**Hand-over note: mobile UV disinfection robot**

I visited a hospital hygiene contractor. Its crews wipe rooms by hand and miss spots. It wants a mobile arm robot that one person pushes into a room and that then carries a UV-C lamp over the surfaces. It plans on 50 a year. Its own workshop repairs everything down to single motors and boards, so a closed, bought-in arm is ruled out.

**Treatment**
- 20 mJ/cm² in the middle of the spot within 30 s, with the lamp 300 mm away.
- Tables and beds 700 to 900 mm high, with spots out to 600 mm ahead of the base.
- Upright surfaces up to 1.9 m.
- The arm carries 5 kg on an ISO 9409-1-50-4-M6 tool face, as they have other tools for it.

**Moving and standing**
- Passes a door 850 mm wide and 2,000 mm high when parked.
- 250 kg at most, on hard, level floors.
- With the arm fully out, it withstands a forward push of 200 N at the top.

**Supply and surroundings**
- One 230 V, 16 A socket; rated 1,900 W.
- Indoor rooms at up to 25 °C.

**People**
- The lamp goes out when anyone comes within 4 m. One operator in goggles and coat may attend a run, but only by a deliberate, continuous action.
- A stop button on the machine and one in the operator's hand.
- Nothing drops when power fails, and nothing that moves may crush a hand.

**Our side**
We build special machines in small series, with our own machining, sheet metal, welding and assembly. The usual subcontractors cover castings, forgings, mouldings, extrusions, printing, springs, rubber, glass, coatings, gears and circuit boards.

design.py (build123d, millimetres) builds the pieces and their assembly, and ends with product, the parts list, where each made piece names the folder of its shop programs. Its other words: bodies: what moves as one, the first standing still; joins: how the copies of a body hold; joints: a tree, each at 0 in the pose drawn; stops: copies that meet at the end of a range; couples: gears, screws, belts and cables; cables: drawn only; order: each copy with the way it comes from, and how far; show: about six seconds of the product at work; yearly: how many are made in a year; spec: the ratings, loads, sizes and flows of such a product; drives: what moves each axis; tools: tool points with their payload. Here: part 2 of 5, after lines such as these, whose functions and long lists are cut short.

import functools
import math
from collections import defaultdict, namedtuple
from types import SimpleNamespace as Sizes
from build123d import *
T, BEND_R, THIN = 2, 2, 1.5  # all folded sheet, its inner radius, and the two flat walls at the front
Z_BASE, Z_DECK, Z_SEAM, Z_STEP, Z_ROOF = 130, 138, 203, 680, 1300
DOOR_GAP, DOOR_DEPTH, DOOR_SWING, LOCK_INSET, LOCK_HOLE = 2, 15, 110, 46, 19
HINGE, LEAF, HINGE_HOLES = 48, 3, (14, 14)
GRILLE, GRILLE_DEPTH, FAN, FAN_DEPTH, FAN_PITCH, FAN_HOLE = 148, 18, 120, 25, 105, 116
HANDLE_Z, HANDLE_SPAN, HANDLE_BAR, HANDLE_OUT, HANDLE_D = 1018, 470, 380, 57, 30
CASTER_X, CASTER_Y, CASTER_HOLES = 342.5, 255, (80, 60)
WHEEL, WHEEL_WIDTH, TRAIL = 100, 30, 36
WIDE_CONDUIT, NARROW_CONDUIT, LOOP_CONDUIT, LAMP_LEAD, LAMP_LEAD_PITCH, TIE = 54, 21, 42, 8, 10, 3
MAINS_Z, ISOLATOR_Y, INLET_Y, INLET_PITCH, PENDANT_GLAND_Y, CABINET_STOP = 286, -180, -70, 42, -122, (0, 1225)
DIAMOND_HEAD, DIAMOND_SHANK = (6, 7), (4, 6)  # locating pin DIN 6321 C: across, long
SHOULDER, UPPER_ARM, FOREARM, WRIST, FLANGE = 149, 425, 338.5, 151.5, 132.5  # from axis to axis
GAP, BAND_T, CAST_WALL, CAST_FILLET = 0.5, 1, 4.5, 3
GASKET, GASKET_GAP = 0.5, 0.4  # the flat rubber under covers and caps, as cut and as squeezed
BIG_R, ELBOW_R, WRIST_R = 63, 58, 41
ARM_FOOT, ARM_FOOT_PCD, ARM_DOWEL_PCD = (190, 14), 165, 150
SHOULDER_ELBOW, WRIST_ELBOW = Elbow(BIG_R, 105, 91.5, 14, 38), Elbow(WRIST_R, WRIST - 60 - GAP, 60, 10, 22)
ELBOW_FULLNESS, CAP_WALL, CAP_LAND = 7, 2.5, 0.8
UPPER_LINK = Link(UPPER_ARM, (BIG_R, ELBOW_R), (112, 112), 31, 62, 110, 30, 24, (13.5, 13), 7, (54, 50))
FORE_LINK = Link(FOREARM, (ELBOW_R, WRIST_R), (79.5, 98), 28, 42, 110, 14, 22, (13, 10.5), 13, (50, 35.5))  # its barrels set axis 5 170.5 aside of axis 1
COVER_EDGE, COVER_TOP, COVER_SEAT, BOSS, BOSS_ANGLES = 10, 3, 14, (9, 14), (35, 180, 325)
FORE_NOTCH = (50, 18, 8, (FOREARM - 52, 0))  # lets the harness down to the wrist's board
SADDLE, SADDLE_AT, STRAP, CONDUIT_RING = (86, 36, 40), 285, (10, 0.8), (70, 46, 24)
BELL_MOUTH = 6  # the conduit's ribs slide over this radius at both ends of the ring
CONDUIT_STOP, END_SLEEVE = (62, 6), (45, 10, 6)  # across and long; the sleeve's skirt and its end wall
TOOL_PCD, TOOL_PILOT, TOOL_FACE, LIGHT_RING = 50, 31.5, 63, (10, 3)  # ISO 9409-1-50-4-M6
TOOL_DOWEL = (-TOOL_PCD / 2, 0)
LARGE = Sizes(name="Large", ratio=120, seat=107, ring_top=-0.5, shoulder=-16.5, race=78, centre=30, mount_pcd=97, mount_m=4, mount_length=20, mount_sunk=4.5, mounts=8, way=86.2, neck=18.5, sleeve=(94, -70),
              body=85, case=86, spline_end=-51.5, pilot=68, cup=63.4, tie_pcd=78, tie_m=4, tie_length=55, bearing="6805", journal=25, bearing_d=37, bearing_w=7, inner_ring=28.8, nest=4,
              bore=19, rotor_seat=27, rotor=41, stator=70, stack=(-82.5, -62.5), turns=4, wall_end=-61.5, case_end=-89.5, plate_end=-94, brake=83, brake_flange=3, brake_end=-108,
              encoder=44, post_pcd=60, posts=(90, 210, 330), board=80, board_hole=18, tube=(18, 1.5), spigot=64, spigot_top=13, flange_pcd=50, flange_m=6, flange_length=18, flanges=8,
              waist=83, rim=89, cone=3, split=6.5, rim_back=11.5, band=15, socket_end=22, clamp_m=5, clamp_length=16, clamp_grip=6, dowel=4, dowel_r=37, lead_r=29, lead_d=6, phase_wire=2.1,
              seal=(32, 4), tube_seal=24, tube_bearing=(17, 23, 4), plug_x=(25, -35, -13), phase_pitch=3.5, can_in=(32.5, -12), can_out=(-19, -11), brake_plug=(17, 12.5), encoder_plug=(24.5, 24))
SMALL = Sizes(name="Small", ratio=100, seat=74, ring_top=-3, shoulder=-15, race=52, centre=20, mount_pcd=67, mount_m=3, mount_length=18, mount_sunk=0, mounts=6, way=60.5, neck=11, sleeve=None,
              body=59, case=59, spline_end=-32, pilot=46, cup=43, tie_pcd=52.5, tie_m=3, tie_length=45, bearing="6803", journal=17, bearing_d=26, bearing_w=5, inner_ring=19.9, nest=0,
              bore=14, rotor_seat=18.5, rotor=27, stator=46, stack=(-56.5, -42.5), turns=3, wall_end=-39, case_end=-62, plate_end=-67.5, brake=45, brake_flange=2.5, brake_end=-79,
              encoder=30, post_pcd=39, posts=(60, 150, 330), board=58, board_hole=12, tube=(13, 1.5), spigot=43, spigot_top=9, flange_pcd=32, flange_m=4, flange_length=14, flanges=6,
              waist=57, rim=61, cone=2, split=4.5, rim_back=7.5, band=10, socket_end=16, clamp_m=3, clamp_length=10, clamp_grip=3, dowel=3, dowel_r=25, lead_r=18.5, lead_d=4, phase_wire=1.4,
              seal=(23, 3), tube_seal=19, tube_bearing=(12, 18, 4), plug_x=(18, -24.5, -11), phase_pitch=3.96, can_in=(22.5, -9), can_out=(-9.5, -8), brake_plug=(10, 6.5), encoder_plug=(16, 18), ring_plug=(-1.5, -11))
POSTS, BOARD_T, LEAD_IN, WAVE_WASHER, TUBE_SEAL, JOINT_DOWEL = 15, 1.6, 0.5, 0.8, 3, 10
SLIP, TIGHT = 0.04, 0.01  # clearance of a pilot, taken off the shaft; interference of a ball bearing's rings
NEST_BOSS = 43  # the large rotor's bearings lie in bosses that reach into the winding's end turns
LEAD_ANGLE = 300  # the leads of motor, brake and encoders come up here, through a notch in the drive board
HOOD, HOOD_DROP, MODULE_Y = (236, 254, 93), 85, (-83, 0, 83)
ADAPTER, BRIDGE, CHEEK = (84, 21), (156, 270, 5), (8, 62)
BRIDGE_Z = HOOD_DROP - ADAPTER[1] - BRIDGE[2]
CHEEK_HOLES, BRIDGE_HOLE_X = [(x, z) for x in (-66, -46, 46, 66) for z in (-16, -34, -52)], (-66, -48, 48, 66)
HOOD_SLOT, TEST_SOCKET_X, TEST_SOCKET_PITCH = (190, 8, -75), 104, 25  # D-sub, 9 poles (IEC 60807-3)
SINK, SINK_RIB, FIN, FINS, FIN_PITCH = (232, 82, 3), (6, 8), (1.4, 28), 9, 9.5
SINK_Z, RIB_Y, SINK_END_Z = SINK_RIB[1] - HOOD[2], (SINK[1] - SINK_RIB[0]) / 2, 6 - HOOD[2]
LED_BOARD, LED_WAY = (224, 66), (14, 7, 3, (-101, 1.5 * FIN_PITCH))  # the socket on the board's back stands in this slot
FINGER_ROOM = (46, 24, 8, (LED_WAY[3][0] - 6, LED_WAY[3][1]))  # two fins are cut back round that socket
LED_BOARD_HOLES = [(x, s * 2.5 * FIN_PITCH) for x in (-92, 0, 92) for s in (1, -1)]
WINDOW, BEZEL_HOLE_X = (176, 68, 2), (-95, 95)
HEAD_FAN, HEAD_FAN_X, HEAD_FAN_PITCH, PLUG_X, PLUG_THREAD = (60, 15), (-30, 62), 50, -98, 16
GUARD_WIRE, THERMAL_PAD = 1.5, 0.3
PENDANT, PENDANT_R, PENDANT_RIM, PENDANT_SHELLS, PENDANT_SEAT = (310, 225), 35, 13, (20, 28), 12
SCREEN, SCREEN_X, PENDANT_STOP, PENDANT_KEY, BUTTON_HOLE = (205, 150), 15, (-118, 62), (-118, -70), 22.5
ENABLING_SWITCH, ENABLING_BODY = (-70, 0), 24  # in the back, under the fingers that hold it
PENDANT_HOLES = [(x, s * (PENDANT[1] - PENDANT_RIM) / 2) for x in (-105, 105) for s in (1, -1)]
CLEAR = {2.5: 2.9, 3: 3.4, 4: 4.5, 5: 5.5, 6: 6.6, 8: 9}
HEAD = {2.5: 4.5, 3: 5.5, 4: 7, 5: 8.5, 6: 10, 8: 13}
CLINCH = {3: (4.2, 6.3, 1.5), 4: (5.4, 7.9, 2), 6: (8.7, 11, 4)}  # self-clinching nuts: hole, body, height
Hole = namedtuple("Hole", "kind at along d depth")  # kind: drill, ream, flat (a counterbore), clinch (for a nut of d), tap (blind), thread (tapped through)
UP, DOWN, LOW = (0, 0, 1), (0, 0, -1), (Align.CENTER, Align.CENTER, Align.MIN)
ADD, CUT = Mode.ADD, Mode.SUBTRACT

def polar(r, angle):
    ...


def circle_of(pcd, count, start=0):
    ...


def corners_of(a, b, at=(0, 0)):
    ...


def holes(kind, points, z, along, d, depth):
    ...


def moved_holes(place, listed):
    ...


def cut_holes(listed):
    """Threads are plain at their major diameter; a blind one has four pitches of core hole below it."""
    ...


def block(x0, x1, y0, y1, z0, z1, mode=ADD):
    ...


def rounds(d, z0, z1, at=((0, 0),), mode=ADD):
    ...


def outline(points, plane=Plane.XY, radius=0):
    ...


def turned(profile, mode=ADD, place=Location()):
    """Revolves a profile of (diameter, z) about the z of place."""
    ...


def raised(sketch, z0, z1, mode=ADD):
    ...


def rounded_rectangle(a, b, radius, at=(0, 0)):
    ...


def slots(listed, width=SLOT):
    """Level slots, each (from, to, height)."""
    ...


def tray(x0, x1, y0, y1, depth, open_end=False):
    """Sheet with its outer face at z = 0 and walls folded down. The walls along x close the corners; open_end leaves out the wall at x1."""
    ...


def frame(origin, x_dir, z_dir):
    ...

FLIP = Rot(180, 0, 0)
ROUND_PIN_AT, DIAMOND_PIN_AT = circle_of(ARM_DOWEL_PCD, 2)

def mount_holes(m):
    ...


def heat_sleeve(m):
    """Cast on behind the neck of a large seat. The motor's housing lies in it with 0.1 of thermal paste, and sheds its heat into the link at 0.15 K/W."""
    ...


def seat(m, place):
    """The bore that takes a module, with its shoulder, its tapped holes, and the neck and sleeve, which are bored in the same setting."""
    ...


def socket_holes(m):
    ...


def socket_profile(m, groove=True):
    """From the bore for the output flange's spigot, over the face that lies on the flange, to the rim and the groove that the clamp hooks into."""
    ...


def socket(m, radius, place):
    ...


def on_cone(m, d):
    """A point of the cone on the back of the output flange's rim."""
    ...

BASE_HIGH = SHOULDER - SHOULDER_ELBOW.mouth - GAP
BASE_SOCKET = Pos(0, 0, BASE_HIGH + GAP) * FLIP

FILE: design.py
ARM_BASE_HOLES = (holes("thread", circle_of(ARM_FOOT_PCD, 4, 45), ARM_FOOT[1], DOWN, 8, ARM_FOOT[1]) + holes("ream", [ROUND_PIN_AT], 0, UP, 6.03, ARM_FOOT[1])
                  + holes("ream", [DIAMOND_PIN_AT], 0, UP, 6.03, DIAMOND_HEAD[1] + 0.5))


def arm_base_profile(groove=True):
    (d, high), m, top = ARM_FOOT, LARGE, BASE_HIGH + GAP
    return [(m.spigot, 0), (d, 0), (d, high - 2), (d - 4, high), (2 * BIG_R + 12, high), (2 * BIG_R, high + 6), (2 * BIG_R, top - m.band), *((across, top - z) for across, z in socket_profile(m, groove)[::-1])]


def make_arm_base():
    with BuildPart() as part:
        turned(arm_base_profile())
        cut_holes(ARM_BASE_HOLES + moved_holes(BASE_SOCKET, socket_holes(LARGE)))
    return part.part


# ---------------------------------------------------------------- arm: elbows. The module lies along z, the socket along x.
def oval(a, b):
    """An ellipse in four quarters, which keep a loft from twisting."""
    step = math.radians(15)
    point, way = lambda k: (a * math.cos(k * step), b * math.sin(k * step)), lambda k: (-a * step * math.sin(k * step), b * step * math.cos(k * step), 0)
    return Wire([Edge.make_spline([point(q + k) for k in range(7)], [way(q), way(q + 6)], parameters=list(range(7)), scale=False) for q in (0, 6, 12, 18)])


@functools.cache
def elbow_body(e, wall=0, past=0):
    """Lofted through ellipses that fan round the throat, so that the outer corner is full. wall gives the room inside; past lengthens both legs."""
    pivot, side, sections = e.radius + e.throat, 2 * e.radius + e.throat - wall, []
    for k in range(17):
        c, s = polar(1, 90 * k / 16)
        near, far = e.throat + wall, side / (abs(c) ** ELBOW_FULLNESS + s ** ELBOW_FULLNESS) ** (1 / ELBOW_FULLNESS)
        middle = (near + far) / 2
        sections.append(Plane((pivot - middle * c, 0, pivot - middle * s), (-c, 0, -s), (s, 0, -c)) * oval((far - near) / 2, e.radius - wall))
    bend = Solid.make_loft(sections)
    ends = bend.faces().filter_by(GeomType.PLANE).sort_by(Axis.X)
    return bend.fuse(Solid.extrude(ends[0], (0, 0, e.mouth + past - pivot)), Solid.extrude(ends[-1], (e.socket + past - pivot, 0, 0)))


def elbow_frames(e):
    """The frames of the module, of the socket and of the cap, whose z points out of the corner."""
    k = e.cut / math.sqrt(2)
    return Pos(0, 0, e.mouth), frame((e.socket + GAP, 0, 0), UP, (-1, 0, 0)), frame((-k, 0, -k), (1, 0, -1), (-1, 0, -1))


def cap_points(e):
    return [(0, s * round(0.69 * e.radius)) for s in (1, -1)]


def cap_holes(e):
    return moved_holes(elbow_frames(e)[2], holes("tap", cap_points(e), 0, DOWN, 3, 6))


def elbow_room(e, m):
    """What the core leaves open between the seat's neck and the socket; the heat sleeve and the cap's two bosses stand in it."""
    with BuildPart() as part:
        add(elbow_body(e, CAST_WALL))
        block(e.socket + GAP - m.socket_end, 200, -100, 100, -100, 200, CUT)
        block(-100, 200, -100, 100, e.mouth + m.shoulder - m.neck, 200, CUT)
        fillet(part.faces().filter_by(GeomType.PLANE).edges(), CAST_FILLET)
        if m.sleeve:
            add(elbow_frames(e)[0] * heat_sleeve(m), mode=CUT)
        for x, y in cap_points(e):
            boss = Pos(x, y + math.copysign(10, y), -9) * extrude(rounded_rectangle(8, 28, 3.9), 30, mode=Mode.PRIVATE)
            add(elbow_frames(e)[2] * boss, mode=CUT)
    return part.part


def elbow(e, m, m_before):
    module, inlet, cap = elbow_frames(e)
    with BuildPart() as part:
        add(elbow_body(e))
        add(elbow_room(e, m), mode=CUT)
        split(bisect_by=Plane(cap), keep=Keep.BOTTOM)
        seat(m, module)
        socket(m_before, e.radius, inlet)
        cut_holes(cap_holes(e))
    return part.part


def make_shoulder_link():
    return elbow(SHOULDER_ELBOW, LARGE, LARGE)


def make_wrist_link():
    return elbow(WRIST_ELBOW, SMALL, SMALL)


@functools.cache
def make_corner_cap(e):
    """The outer corner of an elbow; it comes off to reach the board's plugs."""
    into_cap = elbow_frames(e)[2].inverse()
    with BuildPart() as room:
        add(into_cap * elbow_body(e, CAP_WALL, 1))
        for x, y in cap_points(e):
            raised(rounded_rectangle(10, 30, 4.9, (x, y + math.copysign(10, y))), -1, 40, CUT)
    with BuildPart() as part:
        add(into_cap * elbow_body(e))
        split(bisect_by=Plane.XY.offset(GASKET_GAP + CAP_LAND), keep=Keep.TOP)
        extrude(part.faces().filter_by(GeomType.PLANE).sort_by(Axis.Z)[0], CAP_LAND)  # blunts the rim
        add(room.part, mode=CUT)
        rounds(CLEAR[3], 0, 40, cap_points(e), CUT)
        rounds(HEAD[3] + 0.7, 3, 40, cap_points(e), CUT)
    return part.part


def make_cap_gasket(e):
    with BuildPart() as part:
        seam = make_corner_cap(e).faces().filter_by(Plane.XY).sort_by(Axis.Z)[0]
        raised(Pos(0, 0, -GASKET_GAP) * seam, 0, GASKET)
    return part.part


# ---------------------------------------------------------------- arm: upper arm and forearm
def dog_bone(link, rims=(0, 0), side=0, blend=None):
    """A link's outline at the seam: two circles, the beam, and blends between them."""
    with BuildSketch() as sketch:
        Rectangle(link.length, 2 * (link.half - side), align=(Align.MIN, Align.CENTER))
        for x, r, rim in zip((0, link.length), link.radii, rims):
            with Locations((x, 0)):
                Circle(r - rim)
        fillet([v for v in sketch.vertices() if abs(abs(v.Y) - link.half + side) < 1e-3], blend or link.blend + side)
    return sketch.sketch


def beam_size(link, x):
    """Half width and depth of the beam at x; both swell into the barrels."""
    half, depth = link.half, link.depth
    for s, r in zip((x, link.length - x), link.radii):
        run = math.sqrt((r + link.blend) ** 2 - (link.half + link.blend) ** 2)
        touch = run * r / (r + link.blend)
        if s < run:
            half += link.blend - math.sqrt(link.blend ** 2 - (run - max(s, touch)) ** 2)
        if s < r + 50:
            depth += link.flare * min((r + 50 - s) / 50, 1.15) ** 2.5
    return half - 0.2, depth


def beam_section(x, half, floor, z1, corner=0):
    """Upright at the seam, full at the shoulders, and falling a little to each side of the middle. corner rounds it into the floor."""
    z0 = floor + corner
    quarter = [(half * math.cos(a) ** 0.55, z0 + (z1 - z0) * (math.sin(a) ** 0.55 - 0.03 * math.cos(a) ** 0.55 * math.sin(a))) for a in map(math.radians, (0, 2, 8, 18, 32, 45, 58, 72, 83))]
    points = [(x, y, z) for y, z in (*quarter, (0, z1), *((-y, z) for y, z in quarter[::-1]))]
    feet = [(x, s * (half - corner), floor) for s in (1, -1)]
    arcs = [Edge.make_tangent_arc(foot, (0, s, 0), end) for foot, s, end in zip(feet, (1, -1), (points[0], points[-1])) if corner]
    return Wire([Edge.make_spline(points, parameters=list(range(len(points)))), *arcs[1:], Edge.make_line(*feet[::-1]), *arcs[:1]])


@functools.cache
def beam(link, wall=0):
    x0, x1 = 0.5 * link.radii[0], link.length - 0.5 * link.radii[1]
    rows = [(x, *beam_size(link, x)) for x in (x0 + (x1 - x0) * k / 36 for k in range(37))]
    return Solid.make_loft([beam_section(x, half - wall, wall, depth - wall, CAST_FILLET * bool(wall)) for x, half, depth in rows])


def boss_points(link):
    return [p for a in BOSS_ANGLES for p in (polar(link.bosses[0], a), (link.length - polar(link.bosses[1], a)[0], polar(link.bosses[1], a)[1]))]


def cover_holes(link):
    return holes("tap", boss_points(link), 0, UP, 3, 7.5)


def link_frames(link):
    return [Pos(x, 0, high) for x, high in zip((0, link.length), link.heights)]


def link_room(link, tops):
    """The barrels' rooms up to tops, less the cover's bosses and the upper arm's heat sleeves, and the hollow of the beam."""
    with BuildPart() as part:
        add(beam(link, CAST_WALL))
        for x, r, top in zip((0, link.length), link.radii, tops):
            block(x - r, x + r, -r, r, top, 200, CUT)
            barrel = Solid.make_cylinder(r - CAST_WALL, top, Plane((x, 0, 0)))
            add(barrel.fillet(CAST_FILLET, [barrel.edges().sort_by(Axis.Z)[-1]]))
        flared = [e for e in part.edges().filter_by(GeomType.BSPLINE) if e.center().Z > max(tops)]
        if flared:
            fillet(flared, CAST_FILLET)
        if link is UPPER_LINK:
            add([place * heat_sleeve(LARGE) for place in link_frames(link)], mode=CUT)
        for k, (x, y) in enumerate(boss_points(link)):
            out = math.degrees(math.atan2(y, x - link.length * (k % 2)))
            raised(Pos(x, y) * Rot(0, 0, out) * rounded_rectangle(BOSS[0] + 10, BOSS[0], BOSS[0] / 2 - 0.1, (5, 0)), 0, BOSS[1], CUT)
    return part.part


@functools.cache
def link_skin(link):
    """The beam, blended into both barrels."""
    with BuildPart() as part:
        add(beam(link))
        for x, r, high in zip((0, link.length), link.radii, link.heights):
            rounds(2 * r, 0, high, [(x, 0)])
        fillet([e for e in part.edges().filter_by(GeomType.BSPLINE) if e.center().Z > link.depth / 2], CAST_FILLET)
    return part.part


def link_body(link, tops):
    add(link_skin(link))
    add(link_room(link, tops), mode=CUT)
    cut_holes(cover_holes(link))


UPPER_TOPS = [high + LARGE.shoulder - LARGE.neck for high in UPPER_LINK.heights]
FORE_TOPS = [FORE_LINK.heights[0] + GAP - LARGE.socket_end, FORE_LINK.heights[1] + SMALL.shoulder - SMALL.neck]
FORE_SOCKET = link_frames(FORE_LINK)[0] * Pos(0, 0, GAP) * FLIP


def make_upper_arm():
    with BuildPart() as part:
        link_body(UPPER_LINK, UPPER_TOPS)
        for place in link_frames(UPPER_LINK):
            seat(LARGE, place)
    return part.part


def make_forearm():
    with BuildPart() as part:
        link_body(FORE_LINK, FORE_TOPS)
        raised(rounded_rectangle(*FORE_NOTCH), 0, CAST_WALL + 0.5, CUT)
        socket(LARGE, ELBOW_R, FORE_SOCKET)
        seat(SMALL, link_frames(FORE_LINK)[1])
    return part.part


def cover_pocket(link):
    """Its tight blends leave a full seat under each screw."""
    return dog_bone(link, link.rims, link.side, 6)


def make_link_cover(link):
    """The harness runs from barrel to barrel in its pocket."""
    with BuildPart() as part:
        raised(dog_bone(link), -link.cover, 0)
        fillet(part.faces().sort_by(Axis.Z)[0].edges(), COVER_EDGE)
        raised(cover_pocket(link), COVER_TOP - link.cover, 0, CUT)
        rounds(CLEAR[3], -link.cover, 0, boss_points(link), CUT)
        rounds(HEAD[3] + 0.5, -link.cover, -COVER_SEAT, boss_points(link), CUT)
    return part.part


def make_cover_gasket(link):
    with BuildPart() as part:
        raised(dog_bone(link, (0.5, 0.5), 0.5), -GASKET, 0)
        raised(cover_pocket(link), -GASKET, 0, CUT)
        rounds(CLEAR[3], -GASKET, 0, boss_points(link), CUT)
    return part.part


def make_ring(outer, inner, high):
    with BuildPart() as part:
        Cylinder(outer / 2, high, align=LOW)
        Cylinder(inner / 2, high, align=LOW, mode=CUT)
    return part.part


def make_band(m, radius):
    """Lies on the joint's clamp. Its free edge bridges the joint's gap and wipes on the face of the barrel before it."""
    return make_ring(2 * radius, 2 * (radius - BAND_T), m.band)


def make_light_ring():
    with BuildPart() as part:
        add(make_ring(2 * WRIST_R + 2, 2 * (WRIST_R - BAND_T) + 0.1, LIGHT_RING[0]))
        with Locations((0, 0, LIGHT_RING[0] / 2)), PolarLocations(WRIST_R + 1, 24, 7.5):
            Box(1.6, 3.5, 3.5)  # its LEDs
    return part.part


SADDLE_SLOT, SADDLE_Z = (STRAP[0] + 10, 9), -4 - GASKET_GAP
SADDLE_HOLES = [Hole("tap", (0, -SADDLE[1], 0), (0, 1, 0), 5, 12)]


def saddle_slot():
    return slots([(-SADDLE_SLOT[0] / 2, SADDLE_SLOT[0] / 2, -6 - SADDLE_SLOT[1] / 2)], SADDLE_SLOT[1])


def make_conduit_saddle():
    """Lies on the upper arm's leading side (y = 0); the strap runs through its slot."""
    with BuildPart() as part:
        raised(rounded_rectangle(*SADDLE[:2], 3, (0, -SADDLE[1] / 2)), -SADDLE[2] / 2, SADDLE[2] / 2)
        raised(saddle_slot(), -SADDLE[2] / 2, SADDLE[2] / 2, CUT)
        cut_holes(SADDLE_HOLES)
    return part.part


RING_FLAT = CONDUIT_RING[0] / 2 + 8
RING_HOLES = [Hole("flat", (0, -CONDUIT_RING[0] / 2, 0), (0, 1, 0), 9, RING_FLAT + CONDUIT_RING[0] / 2 - 10), Hole("drill", (0, RING_FLAT, 0), (0, -1, 0), CLEAR[5], 10)]


def ring_outline():
    with BuildSketch() as sketch:
        Circle(CONDUIT_RING[0] / 2)
        Rectangle(SADDLE[2] - 4, RING_FLAT, align=(Align.CENTER, Align.MIN))
        fillet([v for v in sketch.vertices() if 0 < v.Y < RING_FLAT - 1], 6)
    return sketch.sketch


def make_conduit_ring():
    with BuildPart() as part:
        raised(ring_outline(), -CONDUIT_RING[2] / 2, CONDUIT_RING[2] / 2)
        rounds(CONDUIT_RING[1], -CONDUIT_RING[2] / 2, CONDUIT_RING[2] / 2, mode=CUT)
        fillet([e for e in part.edges().filter_by(GeomType.CIRCLE) if abs(2 * e.radius - CONDUIT_RING[1]) < 1e-3], BELL_MOUTH)
        cut_holes(RING_HOLES)
    return part.part


def make_strap():
    """A worm-drive band clamp round the upper arm, its cover and the saddle's foot."""
    def loop(out):
        w, top, low = UPPER_LINK.half + out, UPPER_LINK.depth + out, -UPPER_LINK.cover - GASKET_GAP - out
        foot, z0, z1 = -w - 6, SADDLE_Z - SADDLE[2] / 2 - out, SADDLE_Z + SADDLE[2] / 2 + out
        crown = Face(beam_section(0, w, 0, top))
        side = Face(Wire.make_polygon([(0, y, z) for y, z in ((w, 0), (w, low + 5), (w - 5, low), (foot, z0), (foot, z1), (1 - w, z1 + 10), (0, z1))]))
        return extrude(crown + side, STRAP[0] / 2, dir=(1, 0, 0), both=True, mode=Mode.PRIVATE)
    with BuildPart() as part:
        add(loop(STRAP[1]))
        add(loop(0), mode=CUT)
    return part.part


def make_strap_worm():
    y = UPPER_LINK.half + STRAP[1]
    with BuildPart() as part:
        block(-6, 6, y, y + 4, -14, 4)
        rounds(9, -14, 4, [(0, y + 5)])
        rounds(7, 4, 9, [(0, y + 5)])
    return part.part


TOOL_LENGTH = FLANGE - WRIST_ELBOW.mouth
TOOL_HOLES = holes("tap", circle_of(TOOL_PCD, 4, 45), TOOL_LENGTH, DOWN, 6, 11) + holes("ream", [TOOL_DOWEL], TOOL_LENGTH, DOWN, 6, 7)
LIGHT_TOP = SMALL.band + LIGHT_RING[0]
LIGHT_LEAD_HOLE = [Hole("drill", (BAND_T - WRIST_R, 0, SMALL.band + LIGHT_RING[0] / 2), (1, 0, 0), 3, WRIST_R - SMALL.spigot / 2)]


def tool_flange_profile(groove=True):
    m, c, d, seat_d, face = SMALL, LEAD_IN, 2 * WRIST_R, 2 * (WRIST_R - BAND_T), TOOL_LENGTH
    return [*socket_profile(m, groove), (seat_d, m.band), (seat_d, LIGHT_TOP), (d, LIGHT_TOP), (d, face - 9), (TOOL_FACE + 7, face - 3), (TOOL_FACE, face - 3), (TOOL_FACE, face),
            (TOOL_PILOT + 2 * c, face), (TOOL_PILOT, face - c), (TOOL_PILOT, face - 6), (20, face - 6), (20, 21), (m.spigot, 21)]


def make_tool_flange():
    """Its face is ISO 9409-1-50-4-M6. The light ring sits next to the band, on the same diameter."""
    with BuildPart() as part:
        turned(tool_flange_profile())
        cut_holes(TOOL_HOLES + LIGHT_LEAD_HOLE + socket_holes(SMALL))
    return part.part


# ---------------------------------------------------------------- joint modules: made pieces
def tie_points(m):
    return circle_of(m.tie_pcd, 4, 45)


def lip(m):
    """The bore behind a bearing's seat: it touches the outer ring only."""
    return m.bearing_d - 3


def housing_holes(m):
    return holes("drill", tie_points(m), m.case_end, UP, CLEAR[m.tie_m], m.spline_end - m.case_end)


def housing_profile(m):
    """The shaft seal sits in front of the bearing, and keeps the gear's grease out of motor and brake."""
    c, top, pilot, bore, seal = LEAD_IN, m.spline_end + 1.8, m.pilot - SLIP, m.bearing_d - TIGHT, m.seal[0]
    return [(seal, top - c), (seal + 2 * c, top), (pilot - 2 * c, top), (pilot, top - c), (pilot, m.spline_end), (m.case, m.spline_end), (m.case, m.case_end + c), (m.case - 2 * c, m.case_end),
            (m.stator + 2 * c, m.case_end), (m.stator, m.case_end + c), (m.stator, m.stack[1]), (m.stator - 3, m.stack[1]), (m.stator - 3, m.wall_end), (bore + 2 * c, m.wall_end), (bore, m.wall_end + c), (bore, m.wall_end + m.bearing_w), (seal, m.wall_end + m.bearing_w)]


def make_motor_housing(m):
    with BuildPart() as part:
        turned(housing_profile(m))
        if m.nest:
            turned([(NEST_BOSS, m.wall_end), (m.stator - 3, m.wall_end), (m.stator - 3, m.wall_end + m.nest), (NEST_BOSS, m.wall_end + m.nest)], CUT)
        cut_holes(housing_holes(m))
    return part.part


def end_plate_holes(m):
    thick = m.case_end - m.plate_end
    return holes("drill", tie_points(m), m.plate_end, UP, CLEAR[m.tie_m], thick) + holes("drill", [polar(m.lead_r, LEAD_ANGLE)], m.plate_end, UP, m.lead_d, thick + 2)


def rear_bearing_top(m):
    return m.case_end + 2 + m.nest


def wave_washer_z(m):
    return rear_bearing_top(m) - m.bearing_w - WAVE_WASHER


def end_plate_profile(m):
    """Its bearing slides in against a wave washer, which takes up the shaft's end play, and is bonded so."""
    c, top, pilot, bore, floor = LEAD_IN, m.case_end + 2, m.stator - SLIP, m.bearing_d + 0.02, wave_washer_z(m)
    face = rear_bearing_top(m)
    boss = [(NEST_BOSS, face), (NEST_BOSS, top)] if m.nest else []
    return [(bore + 2 * c, face), *boss, (pilot - 2 * c, top), (pilot, top - c), (pilot, m.case_end), (m.body, m.case_end), (m.body, m.plate_end), (lip(m), m.plate_end),
            (lip(m), floor), (bore, floor), (bore, face - c)]


def make_end_plate(m):
    with BuildPart() as part:
        turned(end_plate_profile(m))
        cut_holes(end_plate_holes(m))
    return part.part


def shaft_profile(m):
    """From the front: wave generator, bearing, collar, rotor, bearing, then brake hub and encoder ring. The hubs are 0.02 tight."""
    c, hub, journal, collar = 0.3, m.journal - 0.98, m.journal + TIGHT, m.inner_ring - 0.1
    front, rear, rotor = m.spline_end + 12 - TUBE_SEAL, m.brake_end - 4, m.rotor_seat - SLIP
    return [(m.bore, front), (hub - 2 * c, front), (hub, front - c), (hub, m.spline_end + 3), (journal, m.spline_end + 3), (journal, m.wall_end), (collar, m.wall_end), (collar, m.stack[1]), (rotor, m.stack[1]),
            (rotor, rear_bearing_top(m)), (journal, rear_bearing_top(m)), (journal, m.plate_end - 1), (hub, m.plate_end - 1), (hub, rear + c), (hub - 2 * c, rear), (m.bore, rear)]


def make_rotor_shaft(m):
    with BuildPart() as part:
        turned(shaft_profile(m))
    return part.part


def flange_seat(m):
    return m.spigot_top - m.flange_m - 0.5


def output_flange_holes(m):
    points = circle_of(m.flange_pcd, m.flanges)
    return (holes("flat", points, m.spigot_top, DOWN, HEAD[m.flange_m] + 1, m.spigot_top - flange_seat(m)) + holes("drill", points, flange_seat(m), DOWN, CLEAR[m.flange_m], flange_seat(m) - m.ring_top - 1)
            + holes("ream", [(m.dowel_r, 0)], m.split, DOWN, m.dowel - 0.02, m.split - m.ring_top - 1))


def output_flange_profile(m):
    """The next link lies on the face of its rim, and the module's screws pass outside that. The output tube is pressed in up to a lip, whose chamfer eases the harness in."""
    c, low, spigot, pilot, bore, way_d, stop = LEAD_IN, m.ring_top + 1, m.spigot - SLIP, m.centre - SLIP, m.tube[0] - TIGHT, m.tube[0] - 2 * m.tube[1], tube_ends(m)[1]
    return [(way_d, m.spigot_top - 1), (way_d + 2, m.spigot_top), (spigot - 2 * c, m.spigot_top), (spigot, m.spigot_top - c), (spigot, m.split), (m.rim, m.split), on_cone(m, m.rim), on_cone(m, m.waist), (m.waist, low),
            (pilot, low), (pilot, low - 4 + c), (pilot - 2 * c, low - 4), (bore + 2 * c, low - 4), (bore, low - 4 + c), (bore, stop), (way_d, stop)]


def make_output_flange(m):
    with BuildPart() as part:
        turned(output_flange_profile(m))
        cut_holes(output_flange_holes(m))
    return part.part


def tube_ends(m):
    return m.brake_end - 12, m.spigot_top - 2


def tube_bearing_z(m):
    return m.brake_end - 4.5 - m.tube_bearing[2]


def tube_profile(m):
    """From the front: the flange's seat, the track of the lip seal, the shoulder that its rear bearing stops on, and the journal for this and the encoder ring."""
    (rear, front), c, d, bore, journal = tube_ends(m), 0.3, m.tube[0] + TIGHT, m.tube[0] - 2 * m.tube[1], m.tube_bearing[0] + TIGHT
    step = tube_bearing_z(m) + m.tube_bearing[2]
    return [(bore, front), (d - 2 * c, front), (d, front - c), (d, step), (journal, step), (journal, rear + c), (journal - 2 * c, rear), (bore, rear)]


def make_output_tube(m):
    with BuildPart() as part:
        turned(tube_profile(m))
    return part.part


def post_points(m):
    return [polar(m.post_pcd / 2, a) for a in m.posts]


def lead_notch(m):
    """In the board's own x and y: the notch's sides and floor."""
    x, y = polar(m.lead_r, -LEAD_ANGLE)
    return round(x - 3.2 * m.phase_wire), round(x + m.lead_d - 1.5), round(y - m.lead_d - 0.5)


def make_drive_board(m):
    """Seen from the side of its sockets, which face the cover; the bridges are on its back."""
    x0, x1, floor = lead_notch(m)
    with BuildPart() as part:
        rounds(m.board, 0, BOARD_T)
        rounds(m.board_hole, 0, BOARD_T, mode=CUT)
        raised(outline([(x0, floor), (x1, floor), (x1, m.board), (x0, m.board)], radius=1), 0, BOARD_T, CUT)
        rounds(2.7, 0, BOARD_T, [(x, -y) for x, y in post_points(m)], CUT)
        if m is SMALL:
            rounds(3, 0, BOARD_T, [(x + 4.32, 0) for x in m.plug_x[:2]], CUT)  # pegs of the Micro-Fit 3.0 sockets
    return part.part


# ---------------------------------------------------------------- joint modules: bought pieces
def flange_threads(m):
    return holes("thread", circle_of(m.flange_pcd, m.flanges), m.ring_top + 1, DOWN, m.flange_m, m.ring_top - m.shoulder - 1)


def tie_threads(m):
    return holes("thread", tie_points(m), m.spline_end, UP, m.tie_m, 11)


def post_threads(m):
    return holes("thread", post_points(m), m.brake_end, UP, 2.5, 6.5)


def race(m, side):
    """The vee in which the crossed rollers run."""
    z, w = (m.ring_top + m.shoulder) / 2, (m.ring_top - m.shoulder) / 5
    return [(m.race + 0.1 * side, z + w), (m.race + 2 * w * side, z), (m.race + 0.1 * side, z - w)]


def make_bearing_outer_ring(m):
    with BuildPart() as part:
        turned([(m.seat - SLIP, m.ring_top), (m.race + 0.1, m.ring_top), *race(m, 1), (m.race + 0.1, m.shoulder), (m.seat - SLIP, m.shoulder)])
        points = [h.at[:2] for h in mount_holes(m)]
        rounds(CLEAR[m.mount_m], m.shoulder, m.ring_top, points, CUT)
        if m.mount_sunk:
            rounds(HEAD[m.mount_m] + 0.5, m.ring_top - m.mount_sunk, m.ring_top, points, CUT)
    return part.part


def make_bearing_inner_ring(m):
    """With its rollers, drawn as one ring."""
    rollers = [(d - 0.2, z) for d, z in race(m, 1)]
    with BuildPart() as part:
        turned([(m.centre, m.ring_top + 1), (m.race - 0.1, m.ring_top + 1), *rollers, (m.race - 0.1, m.shoulder + 0.5), (m.centre + 10, m.shoulder + 0.5), (m.centre + 10, m.shoulder), (m.centre, m.shoulder)])
        cut_holes(flange_threads(m))
    return part.part


def make_circular_spline(m):
    teeth = m.spline_end + 12
    with BuildPart() as part:
        turned([(m.body, m.shoulder), (m.pilot, m.shoulder), (m.pilot, teeth), (m.cup + 0.2, teeth), (m.cup + 0.2, m.spline_end + 2), (m.pilot, m.spline_end + 2), (m.pilot, m.spline_end), (m.body, m.spline_end)])
        cut_holes(tie_threads(m))
    return part.part


def make_flexspline(m):
    top, boss, end = m.shoulder - 0.5, m.centre + 10, m.spline_end + 3
    with BuildPart() as part:
        turned([(m.tube_seal + 2, m.shoulder), (boss, m.shoulder), (boss, top), (m.cup - 2, top), (m.cup, top - 1), (m.cup, end), (m.cup - 1.6, end), (m.cup - 1.6, top - 1.3), (boss, top - 0.8), (boss, top - 2.5), (m.tube_seal + 2, top - 2.5)])
    return part.part


def make_wave_generator(m):
    with BuildPart() as part:
        rounds(m.cup - 1.8, m.spline_end + 3, m.spline_end + 12)
        turned([(m.journal + 6, m.spline_end + 12), (m.cup - 12, m.spline_end + 12), (m.cup - 12, m.spline_end + 9), (m.journal + 6, m.spline_end + 9)], CUT)
        rounds(m.journal - 1, m.spline_end + 3, m.spline_end + 12, mode=CUT)
        rounds(m.tube_seal, m.spline_end + 12 - TUBE_SEAL, m.spline_end + 12, mode=CUT)
    return part.part


def make_stator(m):
    (z0, z1), d, bore = m.stack, m.stator - SLIP, m.rotor + 1
    with BuildPart() as part:
        turned([(d, z0), (d, z1), (d - 5, z1), (d - 5, z1 + m.turns), (bore + 3, z1 + m.turns), (bore + 3, z1), (bore, z1), (bore, z0), (bore + 3, z0), (bore + 3, z0 - m.turns), (d - 5, z0 - m.turns), (d - 5, z0)])
    return part.part


def make_rotor(m):
    return make_ring(m.rotor, m.rotor_seat, m.stack[1] - m.stack[0])


def brake_disc_z(m):
    return m.plate_end - 4, m.plate_end - 2


def make_brake(m):
    """Coil, springs and armature grip the disc while the coil is off."""
    (z0, z1), body, flange = brake_disc_z(m), m.brake, m.plate_end - m.brake_flange
    with BuildPart() as part:
        turned([(m.body, m.plate_end), (m.body, flange), (body, flange), (body, m.brake_end), (m.journal + 5, m.brake_end), (m.journal + 5, z0 - 0.1),
                (2 * m.lead_r - m.lead_d - 1, z0 - 0.1), (2 * m.lead_r - m.lead_d - 1, z1 + 0.1), (m.journal + 5, z1 + 0.1), (m.journal + 5, m.plate_end)])
        rounds(CLEAR[m.tie_m], flange, m.plate_end, tie_points(m), CUT)
        rounds(HEAD[m.tie_m] + 1, m.brake_end, flange, tie_points(m), CUT)
        rounds(m.lead_d, m.brake_end, m.plate_end, [polar(m.lead_r, LEAD_ANGLE)], CUT)
        cut_holes(post_threads(m))
    return part.part


def make_brake_disc(m):
    with BuildPart() as part:
        rounds(m.journal + 4, m.plate_end - 9, m.plate_end - 1)
        rounds(2 * m.lead_r - m.lead_d - 2, *brake_disc_z(m))
        rounds(m.journal - 1, m.plate_end - 9, m.plate_end - 1, mode=CUT)
    return part.part


def make_encoder_reader(m):
    """Reads the rotor's ring on one face and the output's on the other. The output tube's rear bearing slides into its metal carrier and is bonded there; its three posts hold the drive board."""
    z0, z1 = m.brake_end - 8, m.brake_end - 5
    with BuildPart() as part:
        rounds(m.post_pcd + 3, z0, z1)
        rounds(5, m.brake_end - POSTS, m.brake_end, post_points(m))
        rounds(m.tube_bearing[1] + 0.02, z0, z1, mode=CUT)
        raised(Rot(0, 0, LEAD_ANGLE) * rounded_rectangle(14, 2 * m.lead_d + 4, 2, (m.lead_r + 6.5 - m.lead_d / 2, 0)), z0, z1, CUT)
        rounds(CLEAR[2.5], m.brake_end - POSTS, m.brake_end, post_points(m), CUT)
    return part.part


def make_output_encoder_ring(m):
    """Its hub stops on the inner ring of the tube's bearing, and that on the tube's shoulder, which sets the gap to the read head."""
    bore, z = m.tube_bearing[0] - TIGHT, tube_bearing_z(m)
    with BuildPart() as part:
        turned([(bore, z), (m.tube_bearing[0] + 2, z), (m.tube_bearing[0] + 2, z - 0.5), (m.encoder, z - 0.5), (m.encoder, tube_ends(m)[0]), (bore, tube_ends(m)[0])])
    return part.part


def make_tube_bearing_ring(m, outer):
    bore, d, wide = m.tube_bearing
    return make_ring(d, bore + 2.5, wide) if outer else make_ring(bore + 2, bore, wide)

def make_lip_seal(shaft, d, wide):
    """Its lip points to +z."""
    with BuildPart() as part:
        turned([(d + 0.05, 0), (d + 0.05, wide), (d - 1.4, wide), (d - 1.4, 1), (shaft + 1.8, 1), (shaft + 1, wide - 0.4), (shaft, wide - 0.4), (shaft, wide - 0.8), (shaft + 1, 0)])
    return part.part


def make_wave_washer(m):
    """Drawn flat, at its fitted height"""
    return make_ring(m.bearing_d - 0.2, lip(m) - 0.5, WAVE_WASHER)


def make_lead_bush(m):
    return make_ring(m.lead_d + 0.05, m.lead_d - 0.6, m.case_end + 2 - m.plate_end)


def make_ball_bearing_ring(m, outer):
    return make_ring(m.bearing_d, m.inner_ring + 0.5, m.bearing_w) if outer else make_ring(m.inner_ring, m.journal, m.bearing_w)


# ---------------------------------------------------------------- head
HEAD_FANS = [(x, y) for y in MODULE_Y for x in HEAD_FAN_X]
HEAD_FAN_POINTS = [p for at in HEAD_FANS for p in corners_of(HEAD_FAN_PITCH, HEAD_FAN_PITCH, at)[::2]]
RIBS = [y + s * RIB_Y for y in MODULE_Y for s in (1, -1)]
HOOD_HOLES = holes("clinch", HEAD_FAN_POINTS, 0, DOWN, 3, T) + [Hole("clinch", (x, s * HOOD[1] / 2, z), (0, -s, 0), 4, T) for x, z in CHEEK_HOLES for s in (1, -1)]
HOOD_END_HOLES = [Hole("drill", (s * HOOD[0] / 2, y, SINK_END_Z), (-s, 0, 0), CLEAR[3], T) for y in RIBS for s in (1, -1)]
TEST_SOCKET_POINTS = [(TEST_SOCKET_X, y + s * TEST_SOCKET_PITCH / 2) for y in MODULE_Y for s in (1, -1)]
TEST_SOCKET_HOLES = holes("drill", TEST_SOCKET_POINTS, 0, DOWN, 3.2, T)


def make_lamp_hood():
    """The fans blow into its top; the air leaves between the fins, through the holes in both ends and the slot in each side."""
    vents = [(y + (k - (FINS - 2) / 2) * FIN_PITCH, SINK_Z + SINK[2] + 7 + row * 9) for y in MODULE_Y for k in range(FINS - 1) for row in range(3)]
    with BuildPart() as part:
        tray(-HOOD[0] / 2, HOOD[0] / 2, -HOOD[1] / 2, HOOD[1] / 2, HOOD[2])
        rounds(HEAD_FAN[0] - 4, -T, 0, HEAD_FANS, CUT)
        rounds(PLUG_THREAD + 0.2, -T, 0, [(PLUG_X, y) for y in MODULE_Y], CUT)
        for y in MODULE_Y:
            raised(rounded_rectangle(9, 17.5, 2.5, (TEST_SOCKET_X, y)), -T, 0, CUT)
        extrude(rounded_rectangle(*HOOD_SLOT[:2], 1, (0, HOOD_SLOT[2])).rotate(Axis.X, 90), HOOD[1] / 2, both=True, mode=CUT)
        cut_holes(HOOD_HOLES + HOOD_END_HOLES + TEST_SOCKET_HOLES + [Hole("drill", (-HOOD[0] / 2, y, z), (1, 0, 0), 6.5, HOOD[0]) for y, z in vents])
    return part.part


def sink_section():
    """Across the sink and up; the LED board lies under the base, between the ribs."""
    w, (rib, low), base = SINK[1] / 2, SINK_RIB, SINK[2]
    points = [(-w, base), (-w, -low), (rib - w, -low), (rib - w, 0), (w - rib, 0), (w - rib, -low), (w, -low), (w, base)]
    for k in range(FINS):
        y = ((FINS - 1) / 2 - k) * FIN_PITCH
        points += [(y + FIN[0] / 2 + 0.2, base), (y + FIN[0] / 2 - 0.2, base + FIN[1]), (y - FIN[0] / 2 + 0.2, base + FIN[1]), (y - FIN[0] / 2 - 0.2, base)]
    return points


SINK_HOLES = (holes("thread", LED_BOARD_HOLES, 0, UP, 3, SINK[2])
              + holes("tap", [(x, s * RIB_Y) for x in BEZEL_HOLE_X for s in (1, -1)], -SINK_RIB[1], UP, 3, 7)
              + [Hole("tap", (k * SINK[0] / 2, s * RIB_Y, SINK_END_Z - SINK_Z), (-k, 0, 0), 3, 7) for k in (1, -1) for s in (1, -1)])


def make_heat_sink():
    with BuildPart() as part:
        extrude(outline(sink_section(), Plane.YZ), SINK[0] / 2, both=True)
        raised(rounded_rectangle(*LED_WAY), 0, SINK[2], CUT)
        raised(rounded_rectangle(*FINGER_ROOM), SINK[2], SINK[2] + FIN[1], CUT)
        cut_holes(SINK_HOLES)
    return part.part


def make_led_board():
    """Seen from the side of its LEDs."""
    with BuildPart() as part:
        raised(rounded_rectangle(*LED_BOARD, 2), 0, BOARD_T)
        rounds(3.2, 0, BOARD_T, LED_BOARD_HOLES, CUT)
    return part.part


BEZEL_POINTS = [(x, y) for x in BEZEL_HOLE_X for y in RIBS]


def make_bezel():
    with BuildPart() as part:
        raised(rounded_rectangle(*HOOD[:2], 1), -T, 0)
        for y in MODULE_Y:
            raised(rounded_rectangle(WINDOW[0] - 10, WINDOW[1] - 10, 4, (0, y)), -T, 0, CUT)
        rounds(CLEAR[3], -T, 0, BEZEL_POINTS, CUT)
    return part.part


CHEEK_TOP_HOLES = [Hole("tap", (x, BRIDGE_Z, CHEEK[0] / 2), (0, -1, 0), 4, 10) for x in BRIDGE_HOLE_X]
CHEEK_SIDE_HOLES = holes("drill", CHEEK_HOLES, CHEEK[0], DOWN, CLEAR[4], CHEEK[0])


def make_cheek():
    with BuildPart() as part:
        block(-BRIDGE[0] / 2, BRIDGE[0] / 2, -CHEEK[1], BRIDGE_Z, 0, CHEEK[0])
        raised(rounded_rectangle(66, 62, 4, (0, 14)), 0, CHEEK[0], CUT)
        cut_holes(CHEEK_TOP_HOLES + CHEEK_SIDE_HOLES)
    return part.part


BRIDGE_POINTS = [(x, s * (HOOD[1] + CHEEK[0]) / 2) for x in BRIDGE_HOLE_X for s in (1, -1)]


def make_bridge():
    with BuildPart() as part:
        raised(rounded_rectangle(*BRIDGE[:2], 1), 0, BRIDGE[2])
        for s in (1, -1):
            raised(rounded_rectangle(84, 46, 4, (0, s * 92)), 0, BRIDGE[2], CUT)
        rounds(8, 0, BRIDGE[2], [(k * 58, s * y) for k in (1, -1) for s in (1, -1) for y in (62, 82)], CUT)
        rounds(CLEAR[6], 0, BRIDGE[2], circle_of(TOOL_PCD, 4, 45), CUT)
        rounds(CLEAR[4], 0, BRIDGE[2], BRIDGE_POINTS, CUT)
    return part.part


ADAPTER_HOLES = holes("drill", circle_of(TOOL_PCD, 4, 45), ADAPTER[1], DOWN, CLEAR[6], ADAPTER[1]) + holes("ream", [TOOL_DOWEL], ADAPTER[1], DOWN, 6.03, 8)
ADAPTER_PILOT, ADAPTER_BORE = 4, 20


def adapter_outline():
    with BuildSketch() as sketch:
        Rectangle(ADAPTER[0], ADAPTER[0])
        chamfer(sketch.vertices(), 12)
    return sketch.sketch


def make_adapter():
    """Mates with the ISO 9409-1-50-4-M6 flange."""
    top, pilot = ADAPTER[1] + ADAPTER_PILOT, TOOL_PILOT - SLIP
    with BuildPart() as part:
        raised(adapter_outline(), 0, ADAPTER[1])
        turned([(0, ADAPTER[1]), (pilot, ADAPTER[1]), (pilot, top - LEAD_IN), (pilot - 2 * LEAD_IN, top), (0, top)])
        rounds(ADAPTER_BORE, 0, top, mode=CUT)
        cut_holes(ADAPTER_HOLES)
    return part.part


# ---------------------------------------------------------------- pendant; z = 0 is the seam of its shells
PENDANT_EDGES, PENDANT_FLOOR = (8, 12), 4
PENDANT_FRONT_HOLES = holes("tap", PENDANT_HOLES, 0, UP, 4, 9.5)
PENDANT_GLAND_HOLE = [Hole("thread", (PENDANT[0] / 2, 0, -8), (-1, 0, 0), 12, PENDANT_RIM)]


def pendant_outline(inset=0):
    return rounded_rectangle(PENDANT[0] - 2 * inset, PENDANT[1] - 2 * inset, PENDANT_R - inset)


def make_pendant_front():
    high = PENDANT_SHELLS[0]
    with BuildPart() as part:
        raised(pendant_outline(), 0, high)
        fillet(part.faces().sort_by(Axis.Z)[-1].edges(), PENDANT_EDGES[0])
        raised(pendant_outline(PENDANT_RIM), 0, high - PENDANT_FLOOR, CUT)
        raised(rounded_rectangle(*SCREEN, 5, (SCREEN_X, 0)), 0, high, CUT)
        rounds(BUTTON_HOLE, 0, high, [PENDANT_STOP, PENDANT_KEY], CUT)
        cut_holes(PENDANT_FRONT_HOLES)
    return part.part


def make_pendant_back():
    low = -PENDANT_SHELLS[1]
    with BuildPart() as part:
        raised(pendant_outline(), low, 0)
        fillet(part.faces().sort_by(Axis.Z)[0].edges(), PENDANT_EDGES[1])
        raised(pendant_outline(PENDANT_RIM), low + PENDANT_FLOOR, 0, CUT)
        rounds(CLEAR[4], low, 0, PENDANT_HOLES, CUT)
        rounds(8, low, -PENDANT_SEAT, PENDANT_HOLES, CUT)
        rounds(BUTTON_HOLE, low, 0, [ENABLING_SWITCH], CUT)
        cut_holes(PENDANT_GLAND_HOLE)
    return part.part


# ---------------------------------------------------------------- bought pieces
def make_screw(d, length, kind):
    head, key, deep = {"Cap": ([(d, 0), (HEAD[d], 0), (HEAD[d], 0.9 * d), (0.91 * HEAD[d], d)], 0.8, 0.55),
                       "Button": ([(d, 0), (1.9 * d, 0), (1.9 * d, 0.08 * d), (1.72 * d, 0.22 * d), (0.9 * d, 0.55 * d)], 0.6, 0.3),
                       "Set": ([(d, -0.1 * d), (0.8 * d, 0)], 0.5, 0.58)}[kind]
    tip, high = (3 / 8 if kind == "Set" else 0.12) * d, head[-1][1]
    with BuildPart() as part:
        turned([(0, -length), (d - 2 * tip, -length), (d, tip - length), *head, (0, high)])
        with BuildSketch(Plane.XY.offset(high)):
            RegularPolygon(key * d / 2, 6, major_radius=False)
        extrude(amount=-deep * d, mode=CUT)
    return part.part


def make_dowel(d, length):
    with BuildPart() as part:
        Cylinder(d / 2, length, align=LOW)
        chamfer(part.edges().filter_by(GeomType.CIRCLE), d / 10)
    return part.part


def make_diamond_pin():
    """Bears only on two lands, across the line to the round dowel, so that the pitch of the holes can't bind. Its shoulder stands on the arm's seat."""
    (d, high), (shank, deep) = DIAMOND_HEAD, DIAMOND_SHANK
    land, half = d / 6, d * 2 / 5
    with BuildPart() as part:
        turned([(0, -deep), (shank - 1, -deep), (shank, 0.5 - deep), (shank, 0), (d, 0), (d, high - 2), (d - 1, high), (0, high)])
        for s in (1, -1):
            raised(outline([(s * land, d / 2), (s * half, 0), (s * land, -d / 2), (s * d, -d / 2), (s * d, d / 2)]), 0, high, CUT)
    return part.part


def make_clinch_nut(d):
    shank, body, high = CLINCH[d]
    with BuildPart() as part:
        turned([(d, -0.9), (shank, -0.9), (shank, 0), (body, 0), (body, high), (d, high)])
    return part.part


def make_nut(d, flats, high):
    with BuildPart() as part:
        with BuildSketch():
            RegularPolygon(flats / 2, 6, major_radius=False)
            Circle(d / 2, mode=CUT)
        extrude(amount=high)
    return part.part


AXLE_Z = WHEEL / 2 - Z_BASE


def caster_plate():
    raised(rounded_rectangle(CASTER_HOLES[0] + 20, CASTER_HOLES[1] + 20, 8), -3, 0)
    rounds(CLEAR[8], -3, 0, corners_of(*CASTER_HOLES), CUT)


def caster_legs(top, trail):
    leg = outline([(-26, top), (26, top), (max(trail, 10) + 12, AXLE_Z + 14), (trail + 10, AXLE_Z - 12), (trail - 10, AXLE_Z - 12), (-24, top - 22 if trail else AXLE_Z + 14)], Plane.XZ, 6)
    for y in (WHEEL_WIDTH / 2 + 3.5, -WHEEL_WIDTH / 2 - 1):
        extrude(Pos(0, y, 0) * leg, 2.5, dir=(0, -1, 0))
    with Locations(Pos(trail, 0, AXLE_Z) * Rot(90, 0, 0)):
        Cylinder(5, WHEEL_WIDTH + 14)


def make_caster_plate():
    with BuildPart() as part:
        caster_plate()
        turned([(0, -3), (56, -3), (56, -14), (12, -14), (12, -21.2), (20, -21.2), (20, -24), (0, -24)])
    return part.part


def make_caster_fork():
    with BuildPart() as part:
        rounds(62, -21, -14.1)
        caster_legs(-15, TRAIL)
        extrude(outline([(24, -17), (70, -20), (104, -34), (104, -38), (68, -25), (24, -21)], Plane.XZ), 17, both=True)  # brake pedal
        rounds(12.2, -21, -14, mode=CUT)
    return part.part


def make_fixed_fork():
    with BuildPart() as part:
        caster_plate()
        caster_legs(-1, 0)
    return part.part


def make_wheel():
    w, r = WHEEL_WIDTH / 2, WHEEL
    half = [(10.1, w + 0.8), (24, w + 0.8), (28, w - 6), (r - 28, w - 6), (r - 24, w), (r - 10, w), (r, w - 6)]
    with BuildPart() as part:
        turned(half + [(d, -z) for d, z in half[::-1]])
    return part.part


def hinge_leaf(side, knuckles):
    """The pin lies along y, in the leaves' upper face."""
    raised(rounded_rectangle(HINGE / 2 - 2.5, HINGE, 2, (side * (HINGE / 4 + 2.25), 0)), 0, LEAF)
    for y0, y1 in knuckles:
        block(0, side * 6, y0, y1, 0, LEAF)
        with Locations(Pos(0, (y0 + y1) / 2, LEAF) * Rot(90, 0, 0)):
            Cylinder(LEAF, y1 - y0)
    rounds(CLEAR[4], 0, LEAF, [(side * HINGE_HOLES[0], s * HINGE_HOLES[1]) for s in (1, -1)], CUT)


def make_hinge_jamb_leaf():
    with BuildPart() as part:
        hinge_leaf(-1, [(-8, 8)])
        with Locations(Pos(0, 0, LEAF) * Rot(90, 0, 0)):
            Cylinder(1.5, HINGE)
        tip = Vector(7, -LEAF).rotate(Axis.Z, DOOR_SWING)
        extrude(outline([(0, LEAF), (tip.X, LEAF + tip.Y), (-7, LEAF)], Plane.XZ), 8, both=True)  # the door opens against this lug
    return part.part


def make_hinge_door_leaf():
    with BuildPart() as part:
        hinge_leaf(1, [(-HINGE / 2, -8.1), (8.1, HINGE / 2)])
        block(0, 9, -8.1, 8.1, 0, LEAF, CUT)
        with Locations(Pos(0, 0, LEAF) * Rot(90, 0, 0)):
            Cylinder(1.55, HINGE, mode=CUT)
    return part.part


def make_lock_barrel():
    with BuildPart() as part:
        turned([(10.1, 4), (25, 4), (28, 1.5), (28, 0), (LOCK_HOLE, 0), (LOCK_HOLE, -DOOR_DEPTH - T), (10.1, -DOOR_DEPTH - T)])
    return part.part


CAM_Z, CAM_T, CAM_SQUARE = -DOOR_DEPTH - T - 0.9, 3, 6.5
SPINDLE_THREAD = holes("thread", [(0, 0)], CAM_Z - CAM_T + 0.2, UP, 4, 8)


def make_lock_spindle():
    with BuildPart() as part:
        rounds(10, CAM_Z, 4.1)
        rounds(14, 4.1, 5)
        block(-4, 4, -0.8, 0.8, 2, 5, CUT)
        raised(outline(corners_of(CAM_SQUARE, CAM_SQUARE)), CAM_Z - CAM_T + 0.2, CAM_Z)
        cut_holes(SPINDLE_THREAD)
    return part.part


def make_lock_cam():
    tip = LOCK_INSET - 3
    with BuildPart() as part:
        raised(rounded_rectangle(tip + 8, 14, 3, (tip / 2 - 4, 0)), CAM_Z - CAM_T, CAM_Z)
        extrude(outline([(-4, CAM_Z), (4, CAM_Z), (1, CAM_Z + 0.5), (-1, CAM_Z + 0.5)], Plane.YZ.offset(tip - 3)), 3)  # rides up the door stop
        raised(outline(corners_of(CAM_SQUARE + 0.05, CAM_SQUARE + 0.05)), CAM_Z - CAM_T, CAM_Z, CUT)
    return part.part


GRILLE_THREADS = holes("thread", corners_of(FAN_PITCH, FAN_PITCH), 0, UP, 4, 9.5)


def make_grille():
    h, louvres, room = GRILLE / 2, 12, 9
    with BuildPart() as part:
        extrude(outline([(-h, 0), (h, 0), (h - 6, GRILLE_DEPTH), (-h, GRILLE_DEPTH)], Plane.YZ), h, both=True)
        block(3 - h, h - 3, 3 - h, h - 5, 0, room, CUT)
        for y in (3 - h + k * (GRILLE - 19) / (louvres - 1) for k in range(louvres)):
            extrude(outline([(y, GRILLE_DEPTH), (y + 5, GRILLE_DEPTH), (y + 11, room), (y + 6, room)], Plane.YZ), h - 3, both=True, mode=CUT)
        rounds(9, 0, room + 2, corners_of(FAN_PITCH, FAN_PITCH))
        cut_holes(GRILLE_THREADS)
    return part.part


def make_fan(size, depth, pitch, m):
    with BuildPart() as part:
        raised(rounded_rectangle(size, size, size / 20), 0, depth)
        rounds(size - 4, 0, depth, mode=CUT)
        rounds(0.4 * size, 0, depth)
        with PolarLocations(0, 4, 45):
            Box(size / 2, size / 30, 2, align=(Align.MIN, Align.CENTER, Align.MIN))
        with Locations((0, 0, depth / 2 + 1)), PolarLocations(0.32 * size, 7):
            Box(0.28 * size, 0.24 * size, 1, rotation=(25, 0, 0))
        rounds(CLEAR[m], 0, depth, corners_of(pitch, pitch), CUT)
    return part.part


def make_fan_guard():
    with BuildPart() as part:
        for d in range(HEAD_FAN[0] - 4, 0, -12):
            turned([(d, 0), (d, GUARD_WIRE), (d - 2 * GUARD_WIRE, GUARD_WIRE), (d - 2 * GUARD_WIRE, 0)])
        with PolarLocations(0, 2, 45, 180):
            Box(HEAD_FAN_PITCH * math.sqrt(2), GUARD_WIRE, GUARD_WIRE, align=LOW)
        eyes = corners_of(HEAD_FAN_PITCH, HEAD_FAN_PITCH)
        rounds(CLEAR[3] + 2 * GUARD_WIRE, 0, GUARD_WIRE, eyes)
        rounds(CLEAR[3], 0, GUARD_WIRE, eyes, CUT)
    return part.part


def make_thermal_pad():
    with BuildPart() as part:
        raised(rounded_rectangle(*LED_BOARD, 2), -THERMAL_PAD, 0)
        raised(rounded_rectangle(*LED_WAY), -THERMAL_PAD, 0, CUT)
        rounds(CLEAR[3], -THERMAL_PAD, 0, LED_BOARD_HOLES, CUT)
    return part.part


EARTH_LUG, STUD_FLANGE = 16, 0.8  # from the stud to the end of the lug's barrel; what the lug lies on


def make_earth_stud():
    with BuildPart() as part:
        rounds(8, 0, STUD_FLANGE)
        rounds(4, 0, 8)
    return part.part


def make_earth_lug():
    with BuildPart() as part:
        rounds(8, 0, 1.5)
        block(0, 8, -2, 2, 0, 1.5)
        block(7, EARTH_LUG, -2.5, 2.5, 0, 5)
        rounds(4.3, 0, 1.5, mode=CUT)
    return part.part


def make_handle_end():
    """The bar leaves it toward -y; its foot lies at the origin."""
    reach, r = (HANDLE_SPAN - HANDLE_BAR) / 2, HANDLE_D / 2 + 3
    with BuildPart() as part:
        extrude(outline([(20, 0), (20, 22), (-20, HANDLE_OUT + r), (-reach, HANDLE_OUT + r), (-reach, HANDLE_OUT - r), (-28, HANDLE_OUT - r), (-18, 22), (-18, 0)], Plane.YZ), r, both=True)
        fillet([e for e in part.edges() if e.center().Z > 1 and e.center().Y > 1 - reach], 8)
        add(Solid.make_cylinder(HANDLE_D / 2, 12, Plane((0, -reach, HANDLE_OUT), z_dir=(0, 1, 0))), mode=CUT)
        rounds(CLEAR[6], 0, 80, mode=CUT)
        rounds(12, 24, 80, mode=CUT)
    return part.part


def make_panel_unit(face, body, screw_points=()):
    """A part with a flat bezel on a panel's face and its body through the cut-out."""
    with BuildPart() as part:
        raised(rounded_rectangle(*face[:2], 2), 0, face[2])
        raised(rounded_rectangle(*body[:2], 2), -body[2], 0)
        if screw_points:
            rounds(CLEAR[3], 0, face[2], screw_points, CUT)
    return part.part


def make_isolator():
    with BuildPart() as part:
        add(make_panel_unit((66, 72, 3), (49.5, 49.5, 45), [(0, 31), (0, -31)]))
        rounds(40, 3, 8)
        raised(rounded_rectangle(44, 10, 3), 8, 22)
    return part.part


def make_mains_inlet():
    """With the cord's connector plugged in."""
    with BuildPart() as part:
        add(make_panel_unit((54, 32, 3), (32.5, 24.5, 25), [(INLET_PITCH / 2, 0), (-INLET_PITCH / 2, 0)]))
        raised(rounded_rectangle(32, 26, 5), 3, 40)
        rounds(14, 40, 60)
    return part.part


def make_mains_plug():
    with BuildPart() as part:
        turned([(0, -45), (12, -45), (16, -25), (37, -15), (37, 0), (0, 0)])
        rounds(4.8, 0, 19, [(9.5, 0), (-9.5, 0)])
    return part.part


def make_button(stop):
    """For a 22.5 hole (IEC 60947-5-1): the mushroom of a stop, or a flat key."""
    head = [(32, 0), (32, 9), (22, 9), (22, 13), (30, 13), (30, 24), (24, 27), (0, 27)] if stop else [(28, 0), (26, 2.5), (0, 3)]
    with BuildPart() as part:
        turned([(0, -32), (20, -32), (20, -12), (22, -12), (22, 0), *head])
    return part.part


def make_enabling_switch():
    """For a 22.5 hole. Its key lies sunk in the bezel, and closes only while it is held half-way (IEC 60947-5-8)."""
    with BuildPart() as part:
        turned([(0, -ENABLING_BODY), (20, -ENABLING_BODY), (20, -12), (22, -12), (22, 0), (28, 0), (27, 1.5), (21, 1.5), (20, 0.5), (0, 0.5)])
    return part.part


def make_end_sleeve():
    """Snaps over the conduit's cut edge; its soft end wall grips the three leads."""
    d, skirt, wall_t = END_SLEEVE
    with BuildPart() as part:
        rounds(d, -skirt, wall_t)
        fillet(part.edges().sort_by(Axis.Z)[-1], 2)
        rounds(LOOP_CONDUIT, -skirt, 0, mode=CUT)
        rounds(LAMP_LEAD, 0, wall_t, [(k * LAMP_LEAD_PITCH, 0) for k in (-1, 0, 1)], CUT)
    return part.part


def make_gland():
    with BuildPart() as part:
        add(make_nut(6.5, 15, 3.5))
        turned([(6.5, -8), (12, -8), (12, 5.5), (16.8, 5.5), (16.8, 16), (12, 22), (6.5, 22)])
    return part.part


def make_lamp_plug():
    """A panel socket with the lead's plug and boot on it."""
    with BuildPart() as part:
        turned([(0, -14), (PLUG_THREAD, -14), (PLUG_THREAD, 0), (22, 0), (22, 4), (18, 4), (18, 14), (24, 14), (24, 30), (19, 32), (19, 54), (23, 54), (23, 62), (14, 64), (11, 84), (0, 84)])
    return part.part


TEST_SOCKET_THREADS = holes("thread", [(0, s * TEST_SOCKET_PITCH / 2) for s in (1, -1)], 0, DOWN, 3, 4.5)


def make_test_socket():
    """Its flange lies under the hood's top, and its shell stands through it."""
    with BuildPart() as part:
        raised(rounded_rectangle(12.5, 31, 1), -4.5, 0)
        raised(rounded_rectangle(10, 19, 2), -10, -4.5)
        raised(outline([(-4, -8.3), (4, -6.9), (4, 6.9), (-4, 8.3)], radius=2.5), 0, 6)
        rounds(1.1, 2, 6, [(1.42 * (-1) ** (k + 1), 1.385 * (k - 4)) for k in range(9)], CUT)
        cut_holes(TEST_SOCKET_THREADS)
    return part.part


SWITCH_THREADS = holes("thread", [(0, 7.5), (0, -7.5)], 0, DOWN, 3, 8)


def make_thermostat():
    with BuildPart() as part:
        block(-7, 7, -11, 24, -12, 0)
        cut_holes(SWITCH_THREADS)
    return part.part
